**Kick-off: indoor delivery robot with two locked drawers**

Operators of malls with offices upstairs want drinks, bread and shopping taken from shop to desk without a runner. We will build 300 robots a year and sell them through building-service firms.

**Goods.** The lower drawer carries 10 kg, the upper 5 kg. Each takes four lidded cups, 90 mm at the rim, 60 mm at the base and 150 mm tall. The lower one also takes a bag 240 mm square and 280 mm high. Drawers stay locked without power, but staff with a key can still open them. An 80 N hand on the edge of an open drawer must not tip the robot.

**Travel.** It runs at 1 m/s on stone and carpet, climbs 1 : 12 ramps fully loaded, crosses 10 mm lift sills and works 8 hours on a charge. At a press of the emergency stop, or if power fails, it stops from full speed within 0.5 m on the level and holds on the ramp. The stop button follows ISO 13850. It must see people and stair edges. Staff must be able to roll a dead robot aside.

**Room.** At most 550 mm wide, turning on the spot in a 650 mm circle, because lift cars are crowded. At most 1400 mm high, so that staff see over it, with a screen read standing. Under 65 kg empty.

**Dock.** It charges on our present dock: two upward-sprung pads, 50 mm apart across the robot, met 22 mm above the floor.

**Service.** Spills are daily. Electronics and battery must come out without laying the robot down.

**Cost.** Works cost is to stay under 7,000 euros, with tooling paid back over 900 robots.

**Means.** We assemble, wire and test in our own hall and have a small toolroom. Regular suppliers cover castings, forgings, plastics and rubber, machining, sheet work, welding, extrusions, printed parts, springs, finishing and electronics.

---

**A tall body that turns in a lift**

The turning circle sets the plan. A plain 500 mm square sweeps 707 mm and fails. A round body at the 550 mm limit turns well, but a drawer front 333 mm wide would bulge 56 mm on it, and that is dead depth. I take a rounded square, 500 mm across the bumper. Its corners reach 280 mm from the centre, so it sweeps 560 mm, and the lower drawer's front bulges only 34 to 38 mm. Every level of the body is a parallel of this outline, narrowing from 492 mm above the bumper to 396 mm at the top.

Empty mass is budgeted at 64 kg, 8.5 kg of it ballast, so the loaded robot is 79 kg, or 775 N. On 1 : 12 that pulls back 64 N. I add 11 N of rolling drag and 40 N to accelerate at 0.5 m/s². The sum of 115 N on an 82.5 mm wheel radius, shared by two wheels, is 4.75 N m each.

Two driven wheels turn it on the spot, and castors carry the rest. Bolted to one rigid frame, the drive wheels would hang 5.8 mm clear with the front castors on a 10 mm sill. Sprung drive wheels would follow the floor, but they give way when the body leans, and then the castors prop it at 108 to 121 mm from the middle instead of the drive wheels at 185 mm. So each drive wheel shares a rocker with a front castor. The pivot lies 65 mm before the wheel and 67 mm behind the trailing castor's contact, so the two share the pivot's load almost equally, whatever is in the drawers. Rubber buffers end the travel at 8° and 4°. There is no spring to tune.

Between the tyre and the 150 mm wide battery there are only 87 mm, too little for a usual gearmotor in line with the wheel. A direct-drive hub motor fits inside the wheel: 5 N m rated, 12 N m peak, and 116 rpm for 1 m/s. At 0.8 N m/A the ramp takes 5.9 A. If one wheel carries half the loaded robot, 390 N acts 45 mm outside the carrier. The hollow C45 axle then sees about 50 MPa at its clamping flat, and its two 6003 bearings carry about 195 N each, against 3,250 N static.

The rocker is milled from 38 mm aluminium, with the axle's groove and the pivot's bore cut in one set-up so that the wheel runs parallel. It is the same piece on both sides. It turns in plastic bushes on a stainless sleeve, held in a fork of 5 mm bent steel whose ears are milled after bending, so the bend's scatter does not become end play.

**Stopping, and moving it when it is dead**

Motor braking vanishes with the supply, so each hub also turns the disc of a spring-applied 4 N m brake. Together they give 8 / 0.0825 = 97 N against the ramp's 64 N. From 1 m/s, 79 kg stops in 0.41 m, plus 0.02 m while the brakes close. Braking shifts load to the front castors and leaves an estimated 270 N on the drive wheels, so the tyres need a friction of about 0.36 for that.

Brakes that hold a dead robot also pin it in a doorway. A twist-lock knob in the waist pulls both brake levers through Bowden cables: 12 mm of stroke for 8° of lever. Its switch keeps the drives dead while it is out.

**Getting at the goods**

The drawers open to the rear, which leaves the front free for the lidar and two depth cameras. The price is that the screen faces forward, so the robot turns round to present its goods. Motorised drawers would add cost and pinch fingers. These run by hand on 300 mm full-extension slides rated at 25 kg. A solenoid bolt stays shut without current, a sprung plunger pushes the freed drawer ajar, and a keyed cable pull for each drawer, in the right side of the waist, frees it without power. Behind the service cover the pulls would call for a hex key too, for the cover's two screws.

The tubs are rotomoulded HDPE. Vacuum forming would thin badly in a tub 350 mm deep and 282 mm wide, and an injection mould that size costs too much here. Rotomoulding is loose in width, so shims of 0.5 to 4 mm set each tub between its slides. A folded aluminium holder with four 82 mm holes stands 60 mm above the floor of the tub, and bags stand on top of it.

With one drawer out, tipping is worst with the lower one loaded, the upper empty, and the rear castors swung forward. I leave out the drive units, which stay on the floor at first: 634 N × 144 mm, less 128 N × 300 mm for the drawer, over 374 mm gives about 140 N at the drawer's edge. With castors trailing it is about 220 N, so the controller rolls forward before it frees a drawer. With both freed by key and loaded, about 100 N is left.

**Frame and skin at 300 a year**

The base is 6 mm steel and the middle plate 4 mm steel, where weight helps stability. Four 10 mm steel plates, 8.5 kg together, are screwed under the base between the wheels. Without them a sideways push of about 70 N at the top rim would lift a wheel of the empty robot; with them it takes about 81 N. Above them stand 20 mm aluminium profiles and a drawer bay of 1.5 mm aluminium. In steel the bay would add about 7.5 kg, all of it high up, and leave only about 1 kg for the ballast.

The cost aim decides the skin. Moulds for a 728 mm tower and a 490 mm skirt do not pay back over 900 robots, so the large shells are vacuum formed in 3 mm ABS, trimmed and drilled. Their lean serves as draft. The drawer fronts, top rim, neck and head need bosses, ribs and controlled faces on both sides, so they are injection moulded with 2.5 mm walls. Brackets are laser-cut and bent, and need no tools of their own.

The screen sits on a friction hinge 1153 mm up, tilted 40° and adjustable by 10° each way. The red stop button stands on a yellow collar at the right end of the hinge barrel.

**Cables, building and service**

A 25.2 V, 30 Ah pack lies between the wheels. Motor leads leave through the hollow axles and cross near the rocker pivots, where they move least. One trunk climbs the bulkhead in front of the drawers to the locks, upper camera and head.

We build upward: base plate and ballast, rockers and castors, low sensors, middle plate and posts, drawer bay, top plate. Battery and shells follow, then neck and head. Rack, locks and drawers go in last from the rear. For service, two screws free the rear cover. With the lower drawer off its slides, the rack's leads unplug through a hatch in the bay floor, and the rack slides out. With the cover off, two screws reached from above release the rear skirt, two more free the battery's stop, and the battery draws out behind it. The robot stays on its wheels.

**Against the brief**

- Width 500 mm, turning circle 560 mm, height about 1260 mm over the tilt range, against 550, 650 and 1400 mm: met, and still met at 544 mm and 604 mm with the wider stance asked for below. The screen's middle is about 1200 mm up and faces a standing reader: met.
- Mass: budgeted at 64 kg with the ballast, against 65 kg; to be weighed.
- Cups, 150 mm tall: met, with 169 mm from the upper tub's floor to the lowest edge above. Bag, 240 mm square and 280 mm high: met, with 311 mm above the holder and about 259 × 292 mm between the nuts and screw heads inside the tub.
- Payload: the loaded lower drawer weighs 13 kg, against 25 kg for its slides; an 80 N hand besides is for their maker to confirm; the holder's sag under a full bag is to be tested.
- Open drawer: met by calculation, 140 N against 80 N, or 100 N with both out.
- Speed and ramp: met on dry, hard floors, with 4.75 N m while gaining speed on the ramp and 3.1 N m in a steady climb, against 5 N m rated. Carpet is to be tested.
- Stopping: 0.43 m against 0.5 m, and 97 N against 64 N on the ramp, so met on dry floors if the brakes close within 0.09 s, which the order must specify. Wet stone is to be tested.
- Sills: to be tested. At a crawl the front castors need about 225 N of push, near the limit of the tyres' grip, so polished stone will need a little speed. A start from rest there may need larger front castors.
- Eight hours: I estimate 65 W, and allow a tenth more for ballast, scanner and the estimate itself. At 71.5 W the pack must hold 71.5 × 8 / 0.8 = 715 Wh when new, to last the day when worn to 80%. It holds 756 Wh, for 10.6 h when new and 8.5 h when worn; 539 Wh would then last only 6.0 h. On the move, 50 W for electronics, 22 W for the released brakes and 11 W of rolling make 83 W before losses, or 7.3 h when worn, so the share of driving must be worked out. To be tested.
- Locking without power and opening with the key alone: met, with 12 mm of pull for the sprung bolt's 10 mm. Rolling by hand: not shown, as the brake levers take 11.9 of the knob's 12 mm and leave nothing for slack; the knob needs a longer stroke.
- Spills: the tubs have no hole within 34 mm of their floors and come off for washing; the body's seams are to be tested.
- Dock: met, with contacts 50 mm apart and 22 mm up.
- Stop button: red on yellow with two opening contacts; the circuit is still to be assessed to ISO 13850.
- Seeing people: lidar, depth cameras and ultrasonic sensors are fitted, but not met until the safety-rated scanner asked for below replaces the lidar.
- Seeing edges: depth cameras and drop sensors are fitted; to be tested. The drop sensors warn 45 mm before a castor meets the edge. At 0.3 m/s in reverse the robot would need 43 mm to stop, so the controller holds it to 0.25 m/s, which takes 30 mm. Castors still trailing from a forward run leave 28 mm or less, so each reverse must start at a creep until they have swung.
- Service: met, nothing is laid down.
- Cost: not costed; parts, labour and tooling over 900 robots must be summed against the 7,000 euros. Formed shells, bent sheet, hand-worked drawers and springless rockers serve it.

Besides the knob's short stroke, two weak spots remain. The bumper has 4.5 mm of stroke, which protects only at creeping speed; at full speed safety rests on the lidar and cameras. So the lidar must be a safety-rated scanner that itself cuts the current to motors and brakes, over a field that shortens at low speed, or the robot could not move in a crowded lift. Such a scanner is about twice as high as the present lidar, so its stand must be lowered and the low camera moved forward, and its price counts against the 7,000 euros. And the robot is tall for its track: I estimate that even with its ballast a sideways push of about 81 N at the top rim lifts a wheel when it is empty. That needs a test before it works among crowds. Wheels and castors must stand 22 mm farther out at each side, with the front short posts moved inward out of the rockers' way, in a lower body 544 mm across the bumper whose drop sensors and dock contacts move out with its edge. The ballast must then give up what the scanner and the wider body add, so that the empty robot stays at 64 kg. This raises the push to about 94 N, and whether that withstands a leaning adult is for the test to show.

The model that follows does not yet have the scanner, the wider stance and the knob's longer stroke. We will not release it until all three are in.

design.py (build123d, millimetres) builds the pieces and their assembly, and ends with product, the parts list, where each made piece names the folder of its shop programs. Its other words: bodies: what moves as one, the first standing still; joins: how the copies of a body hold; joints: a tree, each at 0 in the pose drawn; stops: copies that meet at the end of a range; couples: gears, screws, belts and cables; followers: pushed along until they touch; rolls: how it runs on the floor; cables: drawn only; order: each copy with the way it comes from, and how far; show: about six seconds of the product at work; along: threaded on before the wire is fixed; carries: the load of its use; yearly: how many are made in a year; spec: the ratings, loads, sizes and flows of such a product; drives: what moves each axis; tools: tool points with their payload. Part 1 of 5:

FILE: design.py
"""Indoor delivery robot with two locked drawers. It drives toward +y; the drawers open toward -y."""

import collections
import functools
import itertools
import math

from build123d import *


# ---- Plan: a rounded square of four long and four short arcs. Every level is a parallel of it, named by its half width.
CORNER_AT = 85  # centres of the short arcs
SIDE_AT = 635  # centres of the long arcs, behind the axis
SIDE_SWEEP = math.degrees(math.atan2(CORNER_AT, SIDE_AT + CORNER_AT))
CORNER_LESS = math.hypot(SIDE_AT + CORNER_AT, CORNER_AT) - SIDE_AT  # half width less the corner's radius

# ---- Skin
SKIRT_Z, BAND_Z, TOWER_Z, RIM_Z = 65, 190, 320, 1048
SKIN = [(SKIRT_Z, 246), (BAND_Z, 242), (TOWER_Z, 221), (RIM_Z, 198)]  # height, half width
SHELL = 3  # wall of the formed shells
SEAM = 0.4  # between trimmed edges
BUMPER_Z, BUMPER_HALF, BUMPER_WALL, BUMPER_EDGE = 25, 250, 3.5, 5
APRON_HALF, APRON_DRAFT, APRON_OPENING = 238, 1.5, 215  # the bumper's carrier
APRON_SCREW_HALF, APRON_SCREW_HEADINGS = 226, (45, 135, 190, 250, 290, 350)
BUMPER_STROKE, BUMPER_GAP = 4.5, 0.5  # the rubber floats on its switch, so far clear of carrier and skirt
STRIP_Z, STRIP_H, STRIP_HOLE, STRIP_HEADINGS = 45, 16, 8, (87.6, 200)  # bumper switches and their leads
SLOT_H, SLOT_END = 30, 55  # lidar slot, centred on the waist seam
COVER_Y, COVER_TOP = -170, 348  # service cover
COVER_SCREW_Z, COVER_SCREW_HEADINGS = 337, (233, 307)
COVER_MAGNET_HEADINGS = (264, 276)  # hold the cover's lower edge to the middle plate
SIDE_SCREW_Z, SIDE_HEADINGS = 300, (181.3, 358.7)  # a screw in the band above each side's ultrasonic sensor
SONAR_Z, SONAR_D, SONAR_HOLE = 115, 14, 18
REAR_SONARS = (SIDE_HEADINGS[0], 240, 270, 300, SIDE_HEADINGS[1])  # headings round the plan
FRONT_SONARS = (60, 90, 120)
LOW_WINDOW, LOW_WINDOW_Z = (96, 24, 8), 148  # width, height, corner
TOP_WINDOW, TOP_WINDOW_Z = (90, 65, 12), 960
MAIN_SWITCH_Z, MAIN_SWITCH_HEADING, MAIN_SWITCH_D = 150, 5.7, 22
KNOB_Z, KNOB_THREAD, KNOB_HOLE, KNOB_L, KNOB_STROKE = 290, 16, 16.5, 36, 12  # above the main switch; pulled and turned, it frees both wheels without power
OPENING_W, OPENING_Z, OPENING_TOP, OPENING_R = 336, 383, 992.5, 5  # the drawers' opening in the tower
GRIP_W, GRIP_H, GRIP_R, GRIP_DEEP = 150, 28, 10, 22
GRIP_KNEE = 2  # from this depth on the grip narrows faster, and with it the notch in the front
RIM_EDGE_Z, CREST_Z, CREST_HALF, LEDGE_Z, LEDGE_HALF, RIM_LIP = 1050, 1062, 160, 1052, 135, 4
RIM_SCREW_HALF = 146
DECK_HALF = 158.5
FINGER_D, FINGER_Y, FINGER_COLLAR = 18, 120, 6  # lifts the deck; under the head, with a collar against spills
WALL, DRAFT = 2.5, 1  # of the mouldings
FINE_DRAFT = 0.6  # on walls that face a visible gap
SHUT_DRAFT = 3.5  # where the halves of a mould shut on each other
INSIDE_R = WALL / 2  # where the walls of a moulding meet
BRACKET_T, BRACKET_W, BRACKET_H, BRACKET_HOLE, BAND_HOLE = 1.5, 24, 20, 18, 28  # bonded inside the shells, on a jig that has the plates' holes
BRACKETS = [side + s * turn for side, turn in ((0, 4.6), (180, 4.6), (90, 3)) for s in (1, -1)]  # headings, in skirt and band
TOWER_BRACKETS = BRACKETS[:4]
HANGER_HEADINGS, HANGER_Z, HANGER_SCREW_HALF, HANGER_HALF = (245, 295), 155, 225, 232.5  # the rear skirt hangs from the middle plate
STAY_T, STAY_W, STAY_TOP, SIDE_STAY_TOP = 2, 16, 358, 308  # carry the nuts of the cover's and the band's screws
LAP_W, LAP_Z, LAP_TOP, TAB_L, SKIRT_TAB_Z = 24, 310, 1010, 50, 135  # strips behind the seams

# ---- Chassis
BASE_Z, BASE_T, BASE_HALF = 87, 6, 238
BASE_TOP = BASE_Z + BASE_T
BALLAST, BALLAST_Y, BALLAST_PLATES, BALLAST_SCREW = (136, 200, 10), -8, 4, (50, 80)  # a stack under the base plate, clear of the castors' swing
MIDDLE_Z, PLATE_T, MIDDLE_HALF = 221, 4, 230
MIDDLE_TOP = MIDDLE_Z + PLATE_T
TOP_Z, TOP_HALF = 1019, 191
TOP_TOP = TOP_Z + PLATE_T
POST, POST_X, SHORT_POST_X, POST_Y, POST_TAP = 20, 167, 146, 112, 16  # 20 x 20 profile, slot 6, core tapped M5
GROOVE_W, GROOVE_LIP, GROOVE_INSIDE, GROOVE_DEEP, POST_CORE = 6.2, 1.8, 11, 6.1, 4.2
CASTOR_X, CASTOR_Y, FRONT_CASTOR_Y = 108, 163, 150  # as far out as they can swivel inside the bumper; the front pair stands under the rockers
CASTOR_D, CASTOR_W, CASTOR_WHEEL_W, CASTOR_TRAIL, CASTOR_STEM, CASTOR_TAP = 75, 50, 17, 18, 10, 18
CLEAR = {3: 3.4, 4: 4.5, 5: 5.5, 6: 6.6, 8: 9, 10: 11}  # ISO 273 medium
CLINCH = {4: (5.4, 7.9), 5: (6.4, 8.7)}  # hole, body
STANDOFF_D, STANDOFF_H = 4.2, 8
GROMMET_HOLE, GROMMET_BORE = 20, 17.6
BEND = 3.5  # radius of a cable's bends, in its diameters

# ---- Hub motors and suspension
WHEEL_X, WHEEL_D, WHEEL_W, TYRE_EDGE = 185, 165, 45, 8
AXLE_Z = WHEEL_D / 2
RIM_D, RIM_BORE, RIM_W, COVER_PLAY, HUB_SCREW_PCD, HUB_SCREWS = 140, 124, 37, 0.1, 132, 6
BEARING_BORE, BEARING_OD, BEARING_W, BEARING_SPLIT = 17, 35, 10, 22.8  # 6003
BEARING_SEAT, BEARING_JOURNAL = BEARING_OD - 0.02, BEARING_BORE + 0.01  # N7, k5
BEARING_GAP, END_FLOAT, HUB_BOSS, HUB_HOLE, HUB_FACE = 21, 0.1, 42, 27, 16
AXLE_IN, AXLE_SEAT, AXLE_BORE, AXLE_FLAT, STATOR_FLAT = 87, 21, 9, 6.5, 9
AXLE_SHANK = 16.9  # the inner bearing slides over it to its journal
AXLE_WINDOW = (-14, -2.5)  # the leads leave the bore here
MOTOR_LEADS, LEAD_UP, LEAD_IN = [(4.5, -1.6), (3, 2.4)], 1.4, -6.2  # diameter and place across the bore; above its axis; along it
STATOR_D, STACK, TEETH, POLES, STATOR_WEB = 110, 24, 27, 30, 4
BRAKE_D, BRAKE_BORE, BRAKE_L, BRAKE_PCD, BRAKE_SEAT = 84, 47, 17, 76, 8.5  # spring-applied; the last is the height of its screws' heads
BRAKE_DISC_D, BRAKE_DISC_T, BRAKE_DISC_Z = 68, 4, 11.2
DRIVER_D, DRIVER_SQUARE, DRIVER_L = 40, 32, 8  # the boss on the inner cover that turns the disc
BRAKE_PLATE_T, BRAKE_LUG, BRAKE_LUG_SCREW = 4, (48, 62), (15, 54)  # width and height above the axle
LEVER_Z, LEVER_T, LEVER_W, LEVER_REACH, LEVER_SWING = 5, 2.6, 12, 85, 8  # the brake's hand release, a cam ring that lifts its armature
PILLAR_D, PILLAR_L, PILLAR_Y = 10, 16, 35  # stops the sheath of the release cable
# Each carrier is a rocker with the drive wheel behind its pivot and a front castor before it, so that the body stands on all six wheels and every load is shared
ROCKER_X, ROCKER_Y, ROCKER_Z, ROCKER_RANGE = 121, 65, 150, (-8, 4)  # the range: drive wheel up, then castor up
CARRIER_T, CARRIER_R, STEM_W, HEEL_Y, CASTOR_SEAT = 38, 6.5, 48, -70, 30
CARRIER_END_Z, CARRIER_TOP, CARRIER_TOP_YS = 130, 176, (20, 85)
ARM_T, ARM_Y = 26, 92  # the arm is thinner where it passes the post
BUSH_BORE, BUSH_OD, BUSH_L, BUSH_FLANGE, BUSH_FLANGE_T = 16, 18, 12, 24, 1
ROCKER_BOLT, ROCKER_BOLT_L, SLEEVE_PLAY, SLEEVE_L = 10, 65, 0.04, CARRIER_T + 2 * BUSH_FLANGE_T + 0.2
FORK_T, FORK_YS, FORK_SCREW_X, FORK_SCREW_YS, FORK_DOWEL_YS = 5, (-15, 30), 9, (-1, 16), (-8, 23)  # flat bar 45 x 5; along y from the pivot
FORK_STOCK, FORK_FACE_DOWN, FORK_LEAD = 0.5, 14, 0.5  # the fork is bent narrow, and its ears are milled to the sleeve's length, so far down from the pivot
DOWEL_D, DOWEL_PRESS, DOWEL_PLAY, DOWEL_SLOT = 5, 0.01, 0.03, 1  # tight in the base plate; the fork slips on by a hole and a slot, and so tracks straight
BUMP_STOP_D, BUMP_STOP_H, BUMP_STOP_SEAT, BUMP_STOP_YS = 25, 12, 3.4, (109, -53)  # under the arm, and under the heel
CLAMP_T, CLAMP_SCREW_Y, CLAMP_GAP = 8, 16.5, 0.3

# ---- Battery, dock and low sensors
BATTERY, BATTERY_Y, BATTERY_PLAY = (150, 200, 100), -45, 0.5
SPACER_H = 15  # the battery slides out over the dock's leads and the rear drop sensor
TRAY_Z = BASE_TOP + SPACER_H
TRAY_T, STRAP_W, STRAP_YS, STRAP_SCREW_X, PAD_T, PAD_SQUEEZE = 1.5, 25, (-105, 35), 90, 3, 1
TRAY_HALF, TRAY_EAR_H = STRAP_SCREW_X + 10, 28
BATTERY_STOP, BATTERY_STOP_T, BATTERY_STOP_UP = (2 * TRAY_HALF, 30, 10), 2, 18  # a channel across the tray's ears, which alone clamps the pack
BATTERY_STOP_Y = BATTERY_Y - BATTERY[1] / 2 - PAD_T + PAD_SQUEEZE
DOCK, DOCK_Y, DOCK_SCREW_Y, CONTACT_X, CONTACT_D = (78, 36, 61), -165, 25, 25, 20  # the contacts are the tail's lowest point, and meet the dock's sprung pads
CONTACT_SQUARE, CONTACT_NECK_D, CONTACT_NECK = 12, 15, WALL + 0.2  # keys the contact, and stands proud of the block's floor, so that its nut clamps only metal
CONTACT_WASHER_T, LUG_T, LUG_REACH, LUG_H, LUG_SPRING_T = 1, 0.8, 11, 13, 1.2
DROP_HALF, DROP_SCREW, DROP_HOLE = 209, 16, 11
DROP_HEADINGS = {"front": 90, "right": 55, "left": 125, "rear": 270, "rear right": 305, "rear left": 235}  # one before each castor, whichever way it meets an edge
LIDAR_Y, LIDAR_Z, LIDAR_D, LIDAR_H, LIDAR_SCREW = 176, 163, 64, 42, 18
STAND_T, STAND_W, STAND_FOOT, STAND_WEB, STAND_FRONT, STAND_SCREW = 2, 76, 115, 138, 210, (25, 124)
CAMERA, CAMERA_SCREW = (90, 25, 25), 22.5
LINER_T, LINER_KNEE = 1.5, 168
BUMPER_LEAD_HALF = 197
MIDDLE_HOLES = [(45, 100), (-45, 100), (152, 82), (-152, 82), (146, -82), (-146, -82)]  # for the cables

# ---- Control rack
RACK_T, RACK_W, RACK_REAR, RACK_FRONT, RACK_SIDE, RACK_PANEL = 2, 256, -205, 78, 18, 78
RACK_SCREWS, RACK_GUIDES = ([(s * 14, y) for s in (1, -1)] for y in (-190, 68))
RACK_PLAY = 0.2  # under the heads of the guide screws
BOARD_Z, BOARD_T, BOARD_R, BOARD_MARGIN = MIDDLE_TOP + STANDOFF_H, 1.6, 3, 4.5
POWER_BOARD, POWER_AT, MAIN_FUSE_AT = (130, 120), (55, -67), (-35, 44)
CONTROL_BOARD, CONTROL_AT = (100, 90), (-70, -52)
DRIVER_BOARD, DRIVERS_AT = (90, 70), [(75, 37), (-75, 37)]
POWER_SOCKETS = {"battery": (-54, 36), "dock": (-57, 12), "main switch": (-58, -8), "right drive": (46, -2), "left drive": (56, -2), "converter": (56, -29),
                 "right brake": (-58, -30), "left brake": (-58, -42), "head": (44, -52), "fan": (30, -52), "stop": (-18, -52), "control": (-41, -52), "brake knob": (-18, -43)}
CONTROL_SOCKETS = {**{name: (15 * k - 30, 38) for k, name in enumerate(("left drive", "lower lock", "upper lock", "front bumper", "right drive"))},
                   **{name: (15 * k - 30, -38) for k, name in enumerate(("rear sonars", "dock receiver", "rear bumper", "computer", "front drop"))},
                   **{name: (-43, 15 * k - 22.5) for k, name in enumerate(("rear drop", "lower drawer", "left drop", "front sonars"))},
                   **{name: (43, 20 * k - 20) for k, name in enumerate(("power", "upper drawer", "right drop"))}, "rear left drop": (-25, -22), "rear right drop": (-12, -22)}
DRIVER_SOCKETS = {"supply": (-39, 4), "motor": (0, 20), "sensors": (39, 0), "bus": (-26, -29)}
COMPUTER, COMPUTER_AT = (96, 92, 52), (-72, -151)
CONVERTER, CONVERTER_AT = (84, 50, 26), (72, -160)
IMU, IMU_AT = (44, 26, 14), (0, 25)
FAN, FAN_T, FAN_PITCH, FAN_BORE, FAN_X, FAN_Z = 60, 15, 50, 57, 70, 42
RELEASE_HEADING, RELEASE_ZS, RELEASE_THREAD, RELEASE_L = 1.5, (255, 285), 16, 22  # keyed pulls in the waist band, which free the drawers without power
MODEM, MODEM_AT = (100, 64, 20), (0, 30)

# ---- Drawer bay
SHEET = 1.5
BAY_HALF = POST_X - POST / 2 - SHEET
JAMB_Y, BULKHEAD_Y, BULKHEAD_LIP = -148, 153, 22
SHELF_TOPS, SHELF_LIP, SHELF_SCREW_DROP, BULKHEAD_SCREW_X = (393, 802, 1004), 22, 13, 135
BAY_Z = SHELF_TOPS[0] - SHELF_LIP
HATCH_OPENING, HATCH_Y, HATCH_LAP, HATCH_SCREW = (250, 220, 10), -20, (16, 8), (133.5, 95)  # the rack is plugged up through the bay's floor
GASKET_T, GASKET_W, GASKET_SQUEEZE, GASKET_LIP = 5, 9, 1.5, 0.8  # a V seal: its lip bends, with about 3 N a drawer
SLIDE_L, SLIDE_DEEP, SLIDE_T, SLIDE_BALL, SLIDE_HEIGHTS = 300, 12.7, 1, 3.2, (35, 28, 21)
SLIDE_WEB, SLIDE_STOP_Y, LATCH_L = 3.8, 6.5, 12
CABINET_HOLES, DRAWER_HOLES = (37, 165, 261), (35, 150, 265)  # back from the slide's front end
SLIDE_Y = -POST_Y - CABINET_HOLES[0]
LOCK_PLATE, LOCK_PLATE_T, LOCK_PLATE_SCREW, LOCK_WINDOW = (280, 78, 12), 2, (131, 26), (128, 50, 3)  # the plate is a channel: length, width, depth
LOCK_X, LOCK_SCREWS, BOLT, BOLT_STROKE, BOLT_HIGH = 5, [(16, 17), (44, -17)], 10, 10, 14
STRIKER_T, STRIKER_W, STRIKER_FOOT, STRIKER_TIP, STRIKER_SCREWS, STRIKER_PLAY = 3, 22, 37, 180, (13, 29), 0.5
STRIKER_BAR, STRIKER_BAR_T, BAR_SCREW_X, SHIM_T = (268, 34, 11), 2, 126, 1  # a channel too; shims set how far the gasket is squeezed
PROXIMITY_X, PROXIMITY_GAP, EJECTOR_X, EJECTOR_STROKE, BARREL_THREAD = -50, 2.5, -20, 20, 12
CAMERA_BRACKET_Z, CAMERA_TILT, CAMERA_BRACKET_W, CAMERA_UP = 951, 25, 64, 22
TRUNK_X, TRUNK_CLIPS = -80, (450, 720)

# ---- Drawers: the lower, then the upper
FRONT_W, FRONT_R, FRONT_SPANS = 332.6, 3.5, [(384.5, 790.3), (791.8, 991)]
FRONT_BACK = JAMB_Y - GASKET_T + GASKET_SQUEEZE
BOSS_X, BOSS_D, BOSS_ZS = 115, 9.5, [(470, 725), (850, 948)]
RAIL_SHIM_T, RAIL_SHIM_W = 2, 20  # chosen for each tub from 0.5 to 4, to give the slides their side space
TUB_W, TUB_REAR, TUB_FRONT, TUB_WALL = 2 * (BAY_HALF - SLIDE_DEEP - RAIL_SHIM_T), -170, 134, 3
TUB_ZS, TUB_HS, TUB_LEDGE, TUB_STEP, TUB_R = (406, 810), (350, 160), 60, 14, 7
SLIDE_ZS = (600, 894)
CUP_D, CUP_PITCH = 82, 124
HOLDER_HALF, HOLDER_YS, HOLDER_LIP, HOLDER_LEG_HALF = 122, (JAMB_Y, 126), 20, 110  # the cup holder is a pan that stands on the tub's floor

# ---- Neck and head
TILT_AT, HEAD_TILT, TILT_RANGE = (98, 1153), 40, 10  # y and z of the hinge
BARREL_D, BARREL_END, KNUCKLE_W, KNUCKLE_GAP = 52, 96, 45, 1.2
NECK_W, NECK_REAR, NECK_FRONT, NECK_KNEES, NECK_EDGE = 137, 160, 192, (1074, 1083), 5
BARREL_SCREWS, BARREL_SCREW_UP, NECK_SCREW_X, NECK_SCREW_Z = (-52, 76), 16, 53, 1066
PANEL, PANEL_T = (96, 46), 2
STOP_PANEL_X, STOP_COLLAR_D, STOP_COLLAR_OUT, STOP_HOLE = 87, 46, 6, 40
STOP_FLAT, STOP_KEY = 18.5, (2, 9.8)  # a flat keys the collar in the neck, and a notch (width, reach) the switch in the collar
CHEEK_T, CHEEK_R, CHEEK_FOOT, CHEEK_SCREW_X, CHEEK_SCREW_YS = 2.5, 22, 34, 46, (146, 176)
LINING_D, LINING_T, PIVOT_D, STOP_PIN_D, STOP_PIN_R = 24, 1, 8, 3, 16.5  # the pin is a cap screw, whose head runs in the cheek's slot
CHEEK_X = KNUCKLE_W / 2 + LINING_T
KNUCKLE_SCREW, KNUCKLE_SLOT = 16, (18, 9, -10)  # width, start and floor of the cable slot
HEAD_W, HEAD_L, HEAD_R, HEAD_SHIFT = 244, 178, 40, 7  # the shift is down the slope, from the hinge
HEAD_BACK, HEAD_CREASE, HEAD_FACE, HEAD_BEVEL = 28, 38, 66, 28  # heights above the hinge; width of the bevel
EYE, EYE_HIGH, EYE_T = (52, 13), 53, 2  # slot in the top edge
GLASS, GLASS_T, LCD, BEZEL_SCREW = (230, 160, 30), 2, (211, 127, 5), (76, 72)  # a 9 inch module
GLASS_ROOM = 1.2  # round the pane, which lies on tape
HEAD_PLATE, HEAD_PLATE_T, DISPLAY_BOARD, DISPLAY_AT = (160, 100), 2, (85, 48, 14), (0, -19)

UP = (Align.CENTER, Align.CENTER, Align.MIN)
DOWN = (Align.CENTER, Align.CENTER, Align.MAX)
SIDES = (1, -1)
X, Y, Z = Vector(1, 0, 0), Vector(0, 1, 0), Vector(0, 0, 1)


# ---- Places on the plan and the skin
def tan(degrees):
    return math.tan(math.radians(degrees))


def way(heading):
    return Vector(1, 0, 0).rotate(Axis.Z, heading)


def arc_centre(heading):
    """Centre of the plan's arc that faces this way, and its radius less the half width."""
    side = 90 * round(heading / 90)
    if abs(heading - side) < SIDE_SWEEP:
        return way(side) * -SIDE_AT, SIDE_AT
    return way(90 * (heading // 90) + 45) * CORNER_AT * math.sqrt(2), -CORNER_LESS


def on_plan(half, heading, z=0):
    centre, more = arc_centre(heading)
    return centre + way(heading) * (half + more) + Vector(0, 0, z)


def skin(z):
    """Half width of the body at this height, and the lean of its wall."""
    (z0, a0), (z1, a1) = next((pair for pair in zip(SKIN, SKIN[1:]) if z < pair[1][0]), SKIN[-2:])
    return a0 + (a1 - a0) * (z - z0) / (z1 - z0), math.degrees(math.atan2(a0 - a1, z1 - z0))


def on_skin(z, heading, depth=0):
    """A place on the skin: z points out of the wall, y up along it."""
    half, lean = skin(z)
    return Location(Plane(on_plan(half, heading, z), way(heading + 90), way(heading) + Vector(0, 0, tan(lean)))) * Pos(0, 0, -depth)


def sag(width, half, heading):
    """How far a flat of this width stands off the inside of the shell."""
    radius = half + arc_centre(heading)[1]
    return radius - math.sqrt(radius**2 - width**2 / 4)


def on_plate(z, heading, width=BRACKET_W):
    """Place of a bracket that stands on a plate at height z, with its tab against the shell."""
    half = skin(z)[0] - SHELL
    return Location(on_plan(half - sag(width, half, heading), heading, z), (0, 0, heading))


def stay_place(heading):
    half, lean = skin(COVER_SCREW_Z)
    half += (COVER_SCREW_Z - MIDDLE_TOP) * tan(lean) - SHELL
    return Location(on_plan(half - sag(STAY_W, half - 4, heading), heading, MIDDLE_TOP), (0, 0, heading))


def foot_hole(place, reach=BRACKET_HOLE):
    return (place * Pos(-reach, 0)).position


def corners(x, y, about=(0, 0)):
    return [(about[0] + i * x, about[1] + j * y) for i in SIDES for j in SIDES]


def board_holes(size, about=(0, 0)):
    return corners(size[0] / 2 - BOARD_MARGIN, size[1] / 2 - BOARD_MARGIN, about)


def ear_holes(size, about=(0, 0)):
    return [(about[0] + s * (size[0] / 2 - BOARD_MARGIN), about[1]) for s in SIDES]


def flat(points):
    return [(p.X, p.Y) for p in points]


RACK_STANDOFFS = [*board_holes(POWER_BOARD, POWER_AT), *board_holes(CONTROL_BOARD, CONTROL_AT), *(p for at in DRIVERS_AT for p in board_holes(DRIVER_BOARD, at)),
                  *board_holes(COMPUTER, COMPUTER_AT), *ear_holes(CONVERTER, CONVERTER_AT), *ear_holes(IMU, IMU_AT)]
BASE_HOLES = [(0, DOCK_Y), *flat(on_plan(BUMPER_LEAD_HALF, h) for h in STRIP_HEADINGS)]  # for the dock's and the bumpers' leads
DROP_SENSORS = {name: Location(on_plan(DROP_HALF, heading, BASE_TOP), (0, 0, heading - 90)) for name, heading in DROP_HEADINGS.items()}
DROP_SCREWS = flat((place * Pos(s * DROP_SCREW, 0)).position for place in DROP_SENSORS.values() for s in SIDES)
FORK_SCREW_SPOTS, FORK_DOWEL_SPOTS = [(s * FORK_SCREW_X, y) for s in SIDES for y in FORK_SCREW_YS], [(0, y) for y in FORK_DOWEL_YS]
FORK_SCREWS, FORK_DOWELS = ([(s * ROCKER_X + x, ROCKER_Y + y) for s in SIDES for x, y in spots] for spots in (FORK_SCREW_SPOTS, FORK_DOWEL_SPOTS))
BUMP_STOPS = [(s * ROCKER_X, y) for s in SIDES for y in BUMP_STOP_YS]
REAR_CASTORS = [(s * CASTOR_X, -CASTOR_Y) for s in SIDES]
STRAP_SCREWS = [(s * STRAP_SCREW_X, y) for y in STRAP_YS for s in SIDES]
APRON_SCREWS = flat(on_plan(APRON_SCREW_HALF, h) for h in APRON_SCREW_HEADINGS)
SKIRT_SCREWS = flat(foot_hole(on_plate(BASE_TOP, h)) for h in BRACKETS if way(h).Y > 0)  # the front skirt's
HANGER_SCREWS = flat(on_plan(HANGER_SCREW_HALF, h) for h in HANGER_HEADINGS)
BAND_SCREWS = flat(foot_hole(on_plate(MIDDLE_TOP, h), BAND_HOLE) for h in BRACKETS)
STAY_SCREWS = flat([*(foot_hole(stay_place(h)) for h in COVER_SCREW_HEADINGS), *(foot_hole(on_plate(MIDDLE_TOP, h, STAY_W), BAND_HOLE) for h in SIDE_HEADINGS)])
BALLAST_SCREWS = corners(*BALLAST_SCREW, (0, BALLAST_Y))
HATCH_SCREWS = corners(*HATCH_SCREW, (0, HATCH_Y))
TOWER_SCREWS = flat(foot_hole(on_plate(TOP_TOP, h)) for h in TOWER_BRACKETS)
RIM_SCREWS = flat(on_plan(RIM_SCREW_HALF, h) for h in range(45, 360, 90))
RIM_SCREW_Z = LEDGE_Z - 3 - 2.2  # the screw's head meets the deck's magnet
CHEEK_SCREWS = [(s * CHEEK_SCREW_X, y) for s in SIDES for y in CHEEK_SCREW_YS]
TOP_HOLES = [(0, 172), (-95, 168), (95, 168)]  # for the leads of head, modem and stop button


# ---- Shared features
def plan(half):
    with BuildSketch() as outline:
        with BuildLine():
            for side in range(0, 360, 90):
                ThreePointArc(*(on_plan(half, side + a) for a in (-SIDE_SWEEP, 0, SIDE_SWEEP)))
                ThreePointArc(*(on_plan(half, side + a) for a in (SIDE_SWEEP, 45, 90 - SIDE_SWEEP)))
        make_face()
    return outline.sketch


def body(rows):
    """A solid through rows of (height, half width)."""
    with BuildPart() as solid:
        for z, half in rows:
            with BuildSketch(Plane.XY.offset(z)):
                add(plan(half))
        loft(ruled=True)
    return solid.part


@functools.cache
def skin_body(low, high, less=0):
    return body([(z, skin(z)[0] - less) for z in (low, *(z for z, _ in SKIN[1:-1] if low < z < high), high)])


def around(section, start=0, end=360):
    """A section in (half width, height), carried round the plan from one heading to another."""
    breaks = sorted({start, end, *(h for side in range(0, 361, 90) for h in (side - SIDE_SWEEP, side + SIDE_SWEEP) if start < h < end)})
    with BuildPart() as ring:
        for a, b in zip(breaks, breaks[1:]):
            centre, more = arc_centre((a + b) / 2)
            revolve(Plane(centre + way(a) * more, way(a), way(a - 90)) * section, Axis(centre, (0, 0, 1)), b - a)
    return ring.part


def outline(points, rounds=()):
    """A polygon; rounds: (corner, radius)."""
    with BuildSketch() as shape:
        with BuildLine():
            Polyline(*points, close=True)
        make_face()
        for k, radius in rounds:
            fillet(shape.vertices().sort_by_distance(Vector(*points[k]))[0], radius)
    return shape.sketch


def turned(points, rounds=()):
    """A solid of revolution about z, from its half section in (radius, height)."""
    with BuildPart() as solid:
        with BuildSketch(Plane.XZ):
            add(outline(points, rounds))
        revolve(axis=Axis.Z)
    return solid.part


def bent(line, t):
    """Section of sheet along a centre line, bent at an inside radius of one thickness."""
    line = [Vector(*p) for p in line]
    runs = [(b - a).normalized() for a, b in zip(line, line[1:])]
    normals = [Vector(-r.Y, r.X) for r in runs]
    mitres = [normals[0], *((a + b) / (1 + a.dot(b)) for a, b in zip(normals, normals[1:])), normals[-1]]
    points = [p + m * t / 2 for p, m in zip(line, mitres)] + [p - m * t / 2 for p, m in zip(line, mitres)][::-1]
    left = [a.cross(b).Z > 0 for a, b in zip(runs, runs[1:])]
    rounds = [pair for k, turn in enumerate(left, 1) for pair in ((k, t if turn else 2 * t), (-1 - k, 2 * t if turn else t))]
    return outline(flat(points), rounds)


def flange(start, end, t, high):
    """A square flange on a sheet at z = 0. Its outer face stands on the line from start to end, with the sheet to the left; high < 0 bends it down."""
    start, end = Vector(*start), Vector(*end)
    along = (end - start).normalized()
    tip = high if high > 0 else t + high
    with BuildPart() as leg:
        with BuildSketch(Plane(start, along.cross(Vector(0, 0, 1)), -along)):
            add(bent([(-2.5 * t, t / 2), (-t / 2, t / 2), (-t / 2, tip)], t))
        extrude(amount=-(end - start).length)
    return leg.part


def channel(size, t):
    """A channel along x, with its back on z = 0."""
    long, wide, deep = size
    with BuildPart() as bar:
        with BuildSketch(Plane.YZ):
            add(bent([((t - wide) / 2, deep), ((t - wide) / 2, t / 2), ((wide - t) / 2, t / 2), ((wide - t) / 2, deep)], t))
        extrude(amount=long / 2, both=True)
    return bar.part


def drill(points, d):
    """Through holes along z in the piece being built."""
    with Locations(*[tuple(p) for p in points]):
        Hole(d / 2)


def pierce(plane, points, d, deep):
    """Holes through a wall, from a plane on its face."""
    with Locations(plane):
        with Locations(*points):
            Cylinder(d / 2, 2 * deep, mode=Mode.SUBTRACT)


def cone(d, high, draft=DRAFT):
    """A boss or core pin on z = 0 that narrows as it rises."""
    return turned([(0, 0), (d / 2, 0), (d / 2 - high * tan(draft), high), (0, high)])


def drafted(sketch, plane, deep, draft):
    """A prism from a sketch on a plane that narrows as it goes."""
    with BuildPart() as prism:
        with BuildSketch(plane):
            add(sketch)
        extrude(amount=deep, taper=draft)
    return prism.part


def rounded(w, h, r, at=(0, 0)):
    with BuildSketch() as shape:
        with Locations(at):
            RectangleRounded(w, h, r) if r else Rectangle(w, h)
    return shape.sketch


def beyond(y, side):
    """All that lies before (1) or behind (-1) a plane across the robot."""
    return Solid.make_box(800, 600, 1400, Plane((-400, y if side > 0 else y - 600, 0)))


# ---- Skin
def shell(low, high):
    with BuildPart() as wall:
        add(skin_body(low, high))
        add(skin_body(low, high, SHELL), mode=Mode.SUBTRACT)
    return wall.part


def lidar_slot():
    return Solid.make_box(600, 300, SLOT_H, Plane((-300, SLOT_END, BAND_Z - SLOT_H / 2)))


def grip_prism(play=0):
    """The room of a grip: origin at the middle of its top edge, y into the body. Play also opens it upward."""
    top = 5 if play else 0
    w, h = GRIP_W / 2 + play, GRIP_H + play
    with BuildPart() as prism:
        add(drafted(outline([(-w, top), (-w, -h), (w, -h), (w, top)], [(1, GRIP_R + play), (2, GRIP_R + play)]), Plane.XZ.offset(2), -GRIP_KNEE - 2, FINE_DRAFT))
        extrude(prism.faces().sort_by(Axis.Y)[-1], GRIP_DEEP - GRIP_KNEE + play, taper=SHUT_DRAFT)
    return prism.part


def grip_place(top):
    return Pos(0, -skin(top)[0], top)


GRIP_TOPS = [top - 0.5 for _, top in FRONT_SPANS]


def make_front_skirt():
    with BuildPart() as skirt:
        add(shell(SKIRT_Z, BAND_Z))
        add(beyond(SEAM / 2, -1), mode=Mode.SUBTRACT)
        add(lidar_slot(), mode=Mode.SUBTRACT)
        with BuildSketch(Plane.XZ):
            add(rounded(*LOW_WINDOW, (0, LOW_WINDOW_Z)))
        extrude(amount=-BUMPER_HALF, mode=Mode.SUBTRACT)
        for heading in FRONT_SONARS:
            pierce(on_skin(SONAR_Z, heading), [(0, 0)], SONAR_HOLE, 2 * SHELL)
        pierce(on_skin(MAIN_SWITCH_Z, MAIN_SWITCH_HEADING), [(0, 0)], MAIN_SWITCH_D + 0.5, 2 * SHELL)
    return skirt.part


def make_rear_skirt():
    with BuildPart() as skirt:
        add(shell(SKIRT_Z, BAND_Z))
        add(beyond(-SEAM / 2, 1), mode=Mode.SUBTRACT)
        with BuildSketch(Plane.XZ):  # notch for the rear insert
            add(rounded(GRIP_W, 2 * GRIP_H, GRIP_R, (0, BAND_Z)))
        extrude(amount=BUMPER_HALF, mode=Mode.SUBTRACT)
        for heading in REAR_SONARS:
            pierce(on_skin(SONAR_Z, heading), [(0, 0)], SONAR_HOLE, 2 * SHELL)
    return skirt.part


def make_waist_band():
    with BuildPart() as band:
        add(shell(BAND_Z + SEAM, TOWER_Z - SEAM))
        add(beyond(COVER_Y, -1), mode=Mode.SUBTRACT)
        add(lidar_slot(), mode=Mode.SUBTRACT)
        for heading in SIDE_HEADINGS:
            pierce(on_skin(SIDE_SCREW_Z, heading), [(0, 0)], CLEAR[4], 2 * SHELL)
        pierce(on_skin(KNOB_Z, MAIN_SWITCH_HEADING), [(0, 0)], KNOB_HOLE, 2 * SHELL)
        for z in RELEASE_ZS:
            pierce(on_skin(z, RELEASE_HEADING), [(0, 0)], KNOB_HOLE, 2 * SHELL)
    return band.part


def make_service_cover():
    with BuildPart() as cover:
        add(shell(BAND_Z + SEAM, COVER_TOP))
        add(beyond(COVER_Y - SEAM, 1), mode=Mode.SUBTRACT)
        for heading in COVER_SCREW_HEADINGS:
            pierce(on_skin(COVER_SCREW_Z, heading), [(0, 0)], CLEAR[5], 2 * SHELL)
    return cover.part


def make_tower_front():
    with BuildPart() as half:
        add(shell(TOWER_Z, RIM_Z - SEAM / 2))
        add(beyond(SEAM / 2, -1), mode=Mode.SUBTRACT)
        with BuildSketch(Plane.XZ):
            add(rounded(*TOP_WINDOW, (0, TOP_WINDOW_Z)))
        extrude(amount=-BUMPER_HALF, mode=Mode.SUBTRACT)
    return half.part


def make_tower_rear():
    with BuildPart() as half:
        add(shell(TOWER_Z, RIM_Z - SEAM / 2))
        add(beyond(-SEAM / 2, 1), mode=Mode.SUBTRACT)
        with BuildSketch(Plane.XZ):
            add(rounded(OPENING_W, OPENING_TOP - OPENING_Z, OPENING_R, (0, (OPENING_Z + OPENING_TOP) / 2)))
        extrude(amount=BUMPER_HALF, mode=Mode.SUBTRACT)
        with BuildSketch(Plane.XZ.offset(-COVER_Y)):  # the service cover reaches up here
            add(rounded(2 * BUMPER_HALF, 2 * (COVER_TOP + SEAM - TOWER_Z), 0, (0, TOWER_Z)))
        extrude(amount=BUMPER_HALF, mode=Mode.SUBTRACT)
    return half.part


def window(size):
    with BuildPart() as pane:
        with BuildSketch():
            add(rounded(size[0] - 0.1, size[1] - 0.2, size[2]))
        extrude(amount=SHELL)
    return pane.part


def make_top_window():
    return window(TOP_WINDOW)


def make_low_window():
    return window(LOW_WINDOW)


def lap(length):
    with BuildPart() as strip:
        with BuildSketch():
            add(rounded(LAP_W, length, 4, (0, length / 2)))
        extrude(amount=SHELL)
    return strip.part


def make_seam_strip():
    return lap(LAP_TOP - LAP_Z)


def make_tower_tab():
    return lap(TAB_L)


def bracket(lean, reach=BRACKET_HOLE, t=BRACKET_T, width=BRACKET_W, high=BRACKET_H):
    """An angle whose tab leans as the shell does; the origin is its outer corner."""
    back = t / 2 / math.cos(math.radians(lean))
    with BuildPart() as angle:
        with BuildSketch(Plane.XZ):
            add(bent([(-reach - 7, t / 2), (-back - t / 2 * tan(lean), t / 2), (-back - high * tan(lean), high)], t))
        extrude(amount=width / 2, both=True)
        pierce(Plane.XY, [(-reach, 0)], CLINCH[4][0], 2 * t)
    return angle.part


def make_shell_bracket():
    return bracket(skin(TOWER_Z)[1])


TOWER_LEAN, BAND_LEAN = skin(TOWER_Z)[1], skin(BAND_Z)[1]


def make_band_bracket():
    return bracket(BAND_LEAN, BAND_HOLE)


def stay_eye(z, lean):
    """In line with the shell's hole at this height."""
    z -= SHELL * tan(lean)
    return Location(Plane(((MIDDLE_TOP - z) * tan(lean), 0, z - MIDDLE_TOP), z_dir=(1, 0, tan(lean))))


STAY_EYE, SIDE_EYE = stay_eye(COVER_SCREW_Z, TOWER_LEAN), stay_eye(SIDE_SCREW_Z, BAND_LEAN)


def make_cover_stay():
    with BuildPart() as stay:
        add(bracket(TOWER_LEAN, BRACKET_HOLE, STAY_T, STAY_W, STAY_TOP - MIDDLE_TOP))
        pierce(STAY_EYE, [(0, 0)], CLINCH[5][0], 2 * STAY_T)
    return stay.part


def make_side_stay():
    with BuildPart() as stay:
        add(bracket(BAND_LEAN, BAND_HOLE, STAY_T, STAY_W, SIDE_STAY_TOP - MIDDLE_TOP))
        pierce(SIDE_EYE, [(0, 0)], CLINCH[4][0], 2 * STAY_T)
    return stay.part


def make_skirt_hanger():
    """The origin is its screw's, under the middle plate; that screw is reached from above once the service cover is off."""
    t = BRACKET_T
    on_skirt = lambda z: (skin(z)[0] - SHELL - sag(STAY_W, skin(z)[0] - SHELL, HANGER_HEADINGS[0]) - t / 2 - HANGER_SCREW_HALF, z - MIDDLE_Z)
    with BuildPart() as hanger:
        with BuildSketch(Plane.XZ):
            add(bent([(-8, -t / 2), (HANGER_HALF - HANGER_SCREW_HALF - t / 2, -t / 2), on_skirt(BAND_Z - 3), on_skirt(HANGER_Z)], t))
        extrude(amount=STAY_W / 2, both=True)
        pierce(Plane.XY, [(0, 0)], CLINCH[4][0], 2 * t)
    return hanger.part


def apron_half(z):
    return APRON_HALF - (z - BUMPER_Z) * tan(APRON_DRAFT)


APRON_BEND, SKIRT_SCREW_ROOM = 3, 9  # inside radius under the flange; holes that pass the heads


def make_bumper_carrier():
    under = BASE_Z - SHELL
    with BuildPart() as apron:
        add(around(outline([(APRON_HALF, BUMPER_Z), (apron_half(BASE_Z), BASE_Z), (APRON_OPENING, BASE_Z), (APRON_OPENING, under), (apron_half(under) - SHELL, under), (APRON_HALF - SHELL, BUMPER_Z)],
                           [(1, APRON_BEND + SHELL), (4, APRON_BEND)])))
        pierce(Plane.XY.offset(BASE_Z), APRON_SCREWS, CLEAR[4], SHELL + 1)
        pierce(Plane.XY.offset(BASE_Z), SKIRT_SCREWS, SKIRT_SCREW_ROOM, SHELL + 1)
        for heading in STRIP_HEADINGS:  # the switch strips' leads
            pierce(Plane(on_plan(apron_half(STRIP_Z), heading, STRIP_Z), z_dir=way(heading)), [(0, 0)], STRIP_HOLE, 2 * SHELL)
    return apron.part


BUMPER_TOP = SKIRT_Z - BUMPER_GAP


def make_bumper():
    """The front half of the rubber ring, a channel that opens inward; the rear half is the same piece. A push on it goes through the switch alone."""
    low, high, inner, lip = BUMPER_Z + BUMPER_WALL, BUMPER_TOP - BUMPER_WALL, BUMPER_HALF - BUMPER_WALL, lambda z: apron_half(z) + BUMPER_STROKE
    with BuildPart() as ring:
        add(around(outline([(lip(BUMPER_Z), BUMPER_Z), (BUMPER_HALF, BUMPER_Z), (BUMPER_HALF, BUMPER_TOP), (lip(BUMPER_TOP), BUMPER_TOP), (lip(high), high), (inner, high), (inner, low), (lip(low), low)],
                           [(1, BUMPER_EDGE + 2), (2, BUMPER_WALL), (5, 1), (6, BUMPER_WALL)]), 0, 180))
    return ring.part


def make_bumper_switch():
    low, high, outer = STRIP_Z - STRIP_H / 2, STRIP_Z + STRIP_H / 2, BUMPER_HALF - BUMPER_WALL
    with BuildPart() as strip:
        add(around(outline([(apron_half(low), low), (outer, low + 3), (outer, high - 3), (apron_half(high), high)]), 1.5, 178.5))
    return strip.part


def rim_outside(less=0):
    """What the rim's top encloses, or a level less inside it."""
    return body([(RIM_Z - less / 2, SKIN[-1][1] - less), (RIM_EDGE_Z - less / 2, SKIN[-1][1] - less - 0.1), (CREST_Z - less, CREST_HALF + less / 2)])


def make_top_rim():
    edge, under = SKIN[-1][1], LEDGE_Z - WALL
    lip, slope = edge - SHELL - 0.2, (CREST_Z - RIM_EDGE_Z) / (edge - CREST_HALF)
    roof = lambda half: RIM_EDGE_Z + (edge - half) * slope - WALL
    seat = NECK_W / 2 + 0.3
    with BuildPart() as rim:
        add(around(outline([(edge, RIM_Z), (edge - 0.1, RIM_EDGE_Z), (CREST_HALF, CREST_Z), (DECK_HALF + 0.5, CREST_Z), (DECK_HALF + 0.2, LEDGE_Z), (LEDGE_HALF, LEDGE_Z), (LEDGE_HALF, under), (DECK_HALF + 2.5, under),
                            (DECK_HALF + 2.8, roof(DECK_HALF + 2.8)), (lip - 2, roof(lip - 2)), (lip - 1.7, RIM_Z - RIM_LIP), (lip - 0.3, RIM_Z - RIM_LIP), (lip, RIM_Z)],
                           [(4, INSIDE_R), (7, 3), (8, 0.7), (9, INSIDE_R), (12, 0.5)])))  # the last clears the tower's top edge
        with BuildPart() as pad:  # under the neck's seat
            add(drafted(rounded(2 * (seat + WALL), 60, 0, (0, NECK_REAR + 20)), Plane.XY.offset(under), CREST_Z - under, -DRAFT))
            add(rim_outside(0.6), mode=Mode.INTERSECT)
            add(body([(RIM_Z, DECK_HALF + 1), (CREST_Z, DECK_HALF + 1)]), mode=Mode.SUBTRACT)
        add(drafted(rounded(2 * seat, 120, 0, (0, NECK_REAR)), Plane.XY.offset(LEDGE_Z), 15, -DRAFT), mode=Mode.SUBTRACT)
        add(drafted(rounded(2 * seat - 11, 100, 3, (0, NECK_FRONT - 3 - 50)), Plane.XY.offset(RIM_Z - 2), 15, DRAFT), mode=Mode.SUBTRACT)  # the cheeks rise through here
        with Locations(*[Location((x, y, under), (180, 0, 0)) for x, y in RIM_SCREWS]):
            add(cone(14, under - RIM_SCREW_Z + WALL))
            add(cone(9.5, under - TOP_TOP))
        with Locations(*[Location((x, y, LEDGE_Z), (180, 0, 0)) for x, y in RIM_SCREWS]):
            add(cone(9.2, LEDGE_Z - RIM_SCREW_Z), mode=Mode.SUBTRACT)
            add(cone(5.2, LEDGE_Z - TOP_TOP, FINE_DRAFT), mode=Mode.SUBTRACT)
    return rim.part


def deck_room():
    with BuildPart() as room:
        add(body([(WALL, DECK_HALF - WALL - 1), (CREST_Z - LEDGE_Z, DECK_HALF - 2)]))
        fillet(room.edges().group_by(Axis.Z)[0], INSIDE_R)
    return room.part


def make_top_deck():
    with BuildPart() as deck:
        add(body([(0, DECK_HALF - 2), (2, DECK_HALF - 0.3), (CREST_Z - LEDGE_Z, DECK_HALF)]))
        add(deck_room(), mode=Mode.SUBTRACT)
        with Locations((0, FINGER_Y)):
            add(cone(FINGER_D + 2 * WALL, FINGER_COLLAR))
            add(cone(FINGER_D, FINGER_COLLAR, -DRAFT), mode=Mode.SUBTRACT)
    return deck.part


# ---- Drawers
def front_body(k, less=0):
    """The solid that a drawer front encloses, or a level less inside it."""
    low, high = FRONT_SPANS[k]
    with BuildPart() as solid:
        add(drafted(rounded(FRONT_W - 2 * less, high - low - 2 * less, max(FRONT_R - less, 1.5), (0, (low + high) / 2)), Plane.XZ.offset(-FRONT_BACK), 75, FINE_DRAFT))
        add(skin_body(TOWER_Z, RIM_Z, less * SHELL / WALL), mode=Mode.INTERSECT)
    return solid.part


def skin_edges(room):
    """The edges round the face of a room that lies behind the rear skin."""
    return [e for e, n in collections.Counter(e for f in room.faces() if f.normal_at().Y < -0.5 for e in f.edges()).items() if n == 1]


def drawer_front(k):
    low, high = FRONT_SPANS[k]
    bosses = [Location((s * BOSS_X, TUB_REAR, z), (90, 0, 0)) for s in SIDES for z in BOSS_ZS[k]]
    with BuildPart() as front:
        add(front_body(k))
        with BuildPart(mode=Mode.SUBTRACT) as room:
            add(front_body(k, WALL))
            fillet(skin_edges(room), INSIDE_R)
        with BuildPart():
            with Locations(*bosses):
                add(cone(BOSS_D, 50, -FINE_DRAFT))
            for s in SIDES:  # ribs that tie the bosses to the top and bottom walls
                add(drafted(rounded(1.3, high - low - WALL - 1, 0, (s * BOSS_X, (low + high) / 2)), Plane.XZ.offset(-TUB_REAR + 6), 45, -FINE_DRAFT))
            add(skin_body(TOWER_Z, RIM_Z, SHELL / 2), mode=Mode.INTERSECT)
        with BuildPart(mode=Mode.SUBTRACT):
            with Locations(*bosses):
                Cylinder(2.5, 9, align=UP)  # M4 heat-set insert
                add(cone(4.6, 50, FINE_DRAFT))
            add(skin_body(TOWER_Z, RIM_Z, SHELL - 0.5), mode=Mode.INTERSECT)
        add(grip_place(GRIP_TOPS[k]) * grip_prism(0.04), mode=Mode.SUBTRACT)
    return front.part


def make_lower_front():
    return drawer_front(0)


def make_upper_front():
    return drawer_front(1)


def grip_skin(less):
    return grip_place(GRIP_TOPS[0]).inverse() * skin_body(TOWER_Z, RIM_Z, less)


def grip_room():
    w, h, r = GRIP_W / 2 - WALL, GRIP_H - WALL, GRIP_R - WALL
    with BuildPart() as room:
        add(drafted(outline([(-w, 5), (-w, -h), (w, -h), (w, 5)], [(1, r), (2, r)]), Plane.XZ.offset(-GRIP_DEEP - 8), GRIP_DEEP + 10, FINE_DRAFT))
        add(grip_skin(WALL), mode=Mode.INTERSECT)
        fillet(skin_edges(room), INSIDE_R)
    return room.part


def make_grip():
    """Flush with the front; once the drawer stands ajar, the fingers hook in behind it from above."""
    with BuildPart() as grip:
        add(grip_prism())
        add(grip_skin(0), mode=Mode.INTERSECT)
        add(grip_room(), mode=Mode.SUBTRACT)
    return grip.part


def tub_body(high, less=0):
    """A closed tub with a ledge along each side; the origin is under its floor."""
    wide, narrow, ledge = TUB_W / 2 - less, TUB_W / 2 - TUB_STEP - less, TUB_LEDGE + less
    points = [(narrow, less), (narrow, ledge), (wide, ledge), (wide, high - less)]
    radii = [2 * TUB_R - less, 2 + less, TUB_R - less, 2 * TUB_R - less]
    with BuildPart() as solid:
        with BuildSketch(Plane.XZ.offset(-TUB_FRONT + less)):
            add(outline(points + [(-x, z) for x, z in points[::-1]], enumerate(radii + radii[::-1])))
        extrude(amount=TUB_FRONT - TUB_REAR - 2 * less)
        fillet([e for end in solid.faces().filter_by(Axis.Y) for e in end.edges()], TUB_R - 1 - less)
    return solid.part


TUB_LID = 25  # moulded closed, then cut off


def tub_holes(k):
    """Each hole as its place on the outside, and the way in."""
    slide = SLIDE_ZS[k] - TUB_ZS[k]
    return [*(((s * TUB_W / 2, SLIDE_Y + y, slide), (-s, 0, 0)) for s in SIDES for y in DRAWER_HOLES),
            *(((s * BOSS_X, TUB_REAR, z - TUB_ZS[k]), (0, 1, 0)) for s in SIDES for z in BOSS_ZS[k]),
            *(((x, TUB_FRONT, slide), (0, -1, 0)) for x in (*STRIKER_SCREWS, BAR_SCREW_X, -BAR_SCREW_X))]

def tub(k):
    with BuildPart() as bin_:
        add(tub_body(TUB_HS[k] + TUB_LID))
        add(tub_body(TUB_HS[k] + TUB_LID, TUB_WALL), mode=Mode.SUBTRACT)
        split(bisect_by=Plane.XY.offset(TUB_HS[k]), keep=Keep.BOTTOM)
        with Locations(*[Plane(at, z_dir=along).location for at, along in tub_holes(k)]):
            Cylinder(CLEAR[4] / 2, 4 * TUB_WALL, mode=Mode.SUBTRACT)
    return bin_.part


def make_lower_tub():
    return tub(0)


def make_upper_tub():
    return tub(1)


def make_cup_holder():
    """The goods stand on it. Its legs reach the tub's floor, and a lip stiffens each side; z = 0 is the underside of its top."""
    t, relief, (rear, front) = SHEET, 3.5 * SHEET, HOLDER_YS
    middle = (rear + front) / 2
    with BuildPart() as holder:
        with BuildSketch():
            add(rounded(2 * HOLDER_HALF - 4 * t, front - rear - 4 * t, 0, (0, middle)))
            with Locations(*corners(CUP_PITCH / 2, CUP_PITCH / 2, (0, middle))):
                Circle(CUP_D / 2, mode=Mode.SUBTRACT)
        extrude(amount=t)
        for s, y in zip(SIDES, HOLDER_YS):
            add(flange(*[(s * HOLDER_HALF, rear + relief), (s * HOLDER_HALF, front - relief)][::s], t, -HOLDER_LIP))
            add(flange(*[(-HOLDER_LEG_HALF, y), (HOLDER_LEG_HALF, y)][::s], t, -TUB_LEDGE))
    return holder.part


BAR_FACE = TUB_FRONT + STRIKER_BAR_T
STRIKER_Y = BAR_FACE + SHIM_T


def make_striker_bar():
    """Leads a pull on the locked drawer from the striker to the tub's corners."""
    with BuildPart() as bar:
        add(channel(STRIKER_BAR, STRIKER_BAR_T))
        drill([(x, 0) for x in STRIKER_SCREWS], CLEAR[4])
        drill([(s * BAR_SCREW_X, 0) for s in SIDES], CLINCH[4][0])
    return bar.part


def make_striker_shim():
    with BuildPart() as shim:
        with BuildSketch():
            add(rounded(STRIKER_FOOT, STRIKER_W, 2, (STRIKER_FOOT / 2, 0)))
        extrude(amount=SHIM_T)
        drill([(x, 0) for x in STRIKER_SCREWS], CLEAR[4])
    return shim.part


def make_striker():
    """The foot lies on its shim; the tongue rises along z through the lock plate."""
    with BuildPart() as striker:
        with BuildSketch(Plane.XZ):
            add(bent([(STRIKER_FOOT, STRIKER_T / 2), (0, STRIKER_T / 2), (0, STRIKER_TIP - STRIKER_Y)], STRIKER_T))
        extrude(amount=STRIKER_W / 2, both=True)
        with BuildSketch(Plane.YZ):
            add(rounded(BOLT + 4, BOLT + 3 + STRIKER_PLAY, 1, (0, BULKHEAD_Y + BOLT_HIGH - STRIKER_Y - (3 - STRIKER_PLAY) / 2)))
        extrude(amount=STRIKER_T, both=True, mode=Mode.SUBTRACT)
        drill([(x, 0) for x in STRIKER_SCREWS], CLINCH[4][0])
    return striker.part


def make_rail_shim():
    first, last = DRAWER_HOLES[0], DRAWER_HOLES[-1]
    with BuildPart() as shim:
        with BuildSketch():
            add(rounded(last - first + RAIL_SHIM_W, RAIL_SHIM_W, 3, (-(first + last) / 2, 0)))
        extrude(amount=RAIL_SHIM_T)
        drill([(-x, 0) for x in DRAWER_HOLES], CLEAR[4])
    return shim.part


def make_drawer_gasket():
    """A V seal round each opening, with its lip bent down by the shut drawer's rim."""
    tip, lip = GASKET_T - GASKET_SQUEEZE + 0.2, GASKET_LIP
    frame = lambda span, inset: rounded(FRONT_W + 1 - 2 * inset, span[1] - span[0] + 1.5 - 2 * inset, max(4 - inset / 2, 1), (0, sum(span) / 2))
    with BuildPart() as gasket:
        for span in FRONT_SPANS:
            extrude(frame(span, 0), lip)
            for mode, root, edge in ((Mode.ADD, GASKET_W - 2.5 * lip, lip), (Mode.SUBTRACT, GASKET_W, 3.5 * lip)):
                loft([Pos(0, 0, lip) * frame(span, root), Pos(0, 0, tip) * frame(span, edge)], ruled=True, mode=mode)
            extrude(frame(span, GASKET_W), lip, mode=Mode.SUBTRACT)
    return gasket.part


# ---- Neck
TILT_Y, TILT_Z = TILT_AT
NECK_SEAM = [(TILT_Y, TILT_Z - BARREL_D / 2), (NECK_REAR + WALL, NECK_KNEES[0])]  # the inner face of the rear half
NECK_RUN = (Vector(0, *NECK_SEAM[0]) - Vector(0, *NECK_SEAM[1])).normalized()
PANEL_PLACE = Location(Plane((Vector(0, *NECK_SEAM[0]) + Vector(0, *NECK_SEAM[1])) / 2, (-1, 0, 0), Vector(-1, 0, 0).cross(NECK_RUN)))  # z points into the neck
NOTCH = KNUCKLE_W / 2 + KNUCKLE_GAP


def neck_plan(left, right):
    """Seen from above the neck is widest at its seam, for draft."""
    lean = 120 * tan(FINE_DRAFT)
    with BuildPart() as prism:
        with BuildSketch(Plane.XY.offset(TOP_Z)):
            add(outline([(left, TILT_Y), (left + lean, TILT_Y - 120), (right - lean, TILT_Y - 120), (right, TILT_Y), (right - lean, TILT_Y + 120), (left + lean, TILT_Y + 120)]))
        extrude(amount=200)
    return prism.part


def neck_barrel(less=0):
    with BuildPart() as barrel:
        with Locations(Location((0, TILT_Y, TILT_Z), (0, 90, 0))):
            Cylinder(BARREL_D / 2 - less, 3 * BARREL_END)
        add(neck_plan(less - NECK_W / 2, BARREL_END - less), mode=Mode.INTERSECT)
        if less == WALL:
            fillet(barrel.edges().filter_by(GeomType.LINE, reverse=True), INSIDE_R)
    return barrel.part


@functools.cache
def neck_body(less=0):
    """The solid that the neck encloses, or a level less inside it."""
    rear = (WALL - less) / NECK_RUN.Z
    (y0, z0), (y1, z1) = NECK_SEAM
    knee = z1 - (rear - WALL + less) * NECK_RUN.Z / -NECK_RUN.Y
    front, crest = NECK_FRONT - less, NECK_KNEES[1] - less * tan(22.5)
    foot = LEDGE_Z - 2 * less
    with BuildPart() as solid:
        with BuildSketch(Plane.YZ):
            add(outline([(y0 - rear, z0), (NECK_REAR + less, knee), (NECK_REAR + less, foot), (front, foot), (front, crest), (front - (TILT_Z - crest), TILT_Z), (TILT_Y, TILT_Z)], [(1, WALL + less), (4, 25 - less)]))
        extrude(amount=NECK_W, both=True)
        add(neck_plan(less - NECK_W / 2, NECK_W / 2 - less), mode=Mode.INTERSECT)
        fillet([e for e in solid.edges() if abs(e.center().X) > 60 and e.center().Y + e.center().Z > front + crest - 25 and e.center().Y > TILT_Y + 30 and foot + 1 < e.center().Z], NECK_EDGE - less)
        add(neck_barrel(less))
    return solid.part


def behind_neck_seam(shift=0):
    (y0, z0), (y1, z1) = NECK_SEAM
    with BuildPart() as zone:
        with BuildSketch(Plane.YZ):
            add(outline([(y + shift, z) for y, z in [(y0, 1300), (0, 1300), (0, 950), (y1, 950), (y1, z1), (y0, z0)]]))
        extrude(amount=200, both=True)
    return zone.part


def stop_hole():
    """Through the barrel's end wall, with the collar's flat toward the front."""
    with BuildPart() as hole:
        with BuildSketch(Plane((BARREL_END, TILT_Y, TILT_Z), Y, X)):
            Circle(STOP_HOLE / 2)
            with Locations((STOP_FLAT + 0.1, 0)):
                Rectangle(5, STOP_HOLE, align=(Align.MIN, Align.CENTER), mode=Mode.SUBTRACT)
        extrude(amount=WALL + 1, both=True)
    return hole.part


def neck_shell(body):
    with BuildPart() as wall:
        add(body)
        add(neck_body(WALL), mode=Mode.SUBTRACT)
        add(stop_hole(), mode=Mode.SUBTRACT)
    return wall.part


def knuckle_notch(floor, side):
    """The gap in the barrel, which widens away from the seam."""
    return drafted(rounded(2 * NOTCH, 80, 0, (0, floor + 40)), Plane.XZ.offset(-TILT_Y + 4 * side), -60 * side, -FINE_DRAFT)


FRONT_NOTCH_Z, REAR_NOTCH_Z = TILT_Z - 13, TILT_Z - BARREL_D / 2 - 1.5
CHEEK_REAR, CHEEK_FRONT = NECK_REAR + 2 * WALL, NECK_FRONT - 4


def blended_neck():
    """The neck's body with a round in the valley where its sloping front meets the barrel."""
    with BuildPart() as solid:
        add(neck_body())
        add(neck_plan(-NECK_W / 2, NECK_W / 2), mode=Mode.INTERSECT)
        add(knuckle_notch(FRONT_NOTCH_Z, 1), mode=Mode.SUBTRACT)
        on_barrel = solid.edges().filter_by(lambda e: abs(math.dist(tuple(e @ 0.5)[1:], TILT_AT) - BARREL_D / 2) < 0.01)
        fillet(on_barrel.filter_by_position(Axis.Z, FRONT_NOTCH_Z + WALL, TILT_Z).filter_by_position(Axis.Y, TILT_Y + 20, NECK_FRONT), WALL)
        add(neck_barrel())
    return solid.part
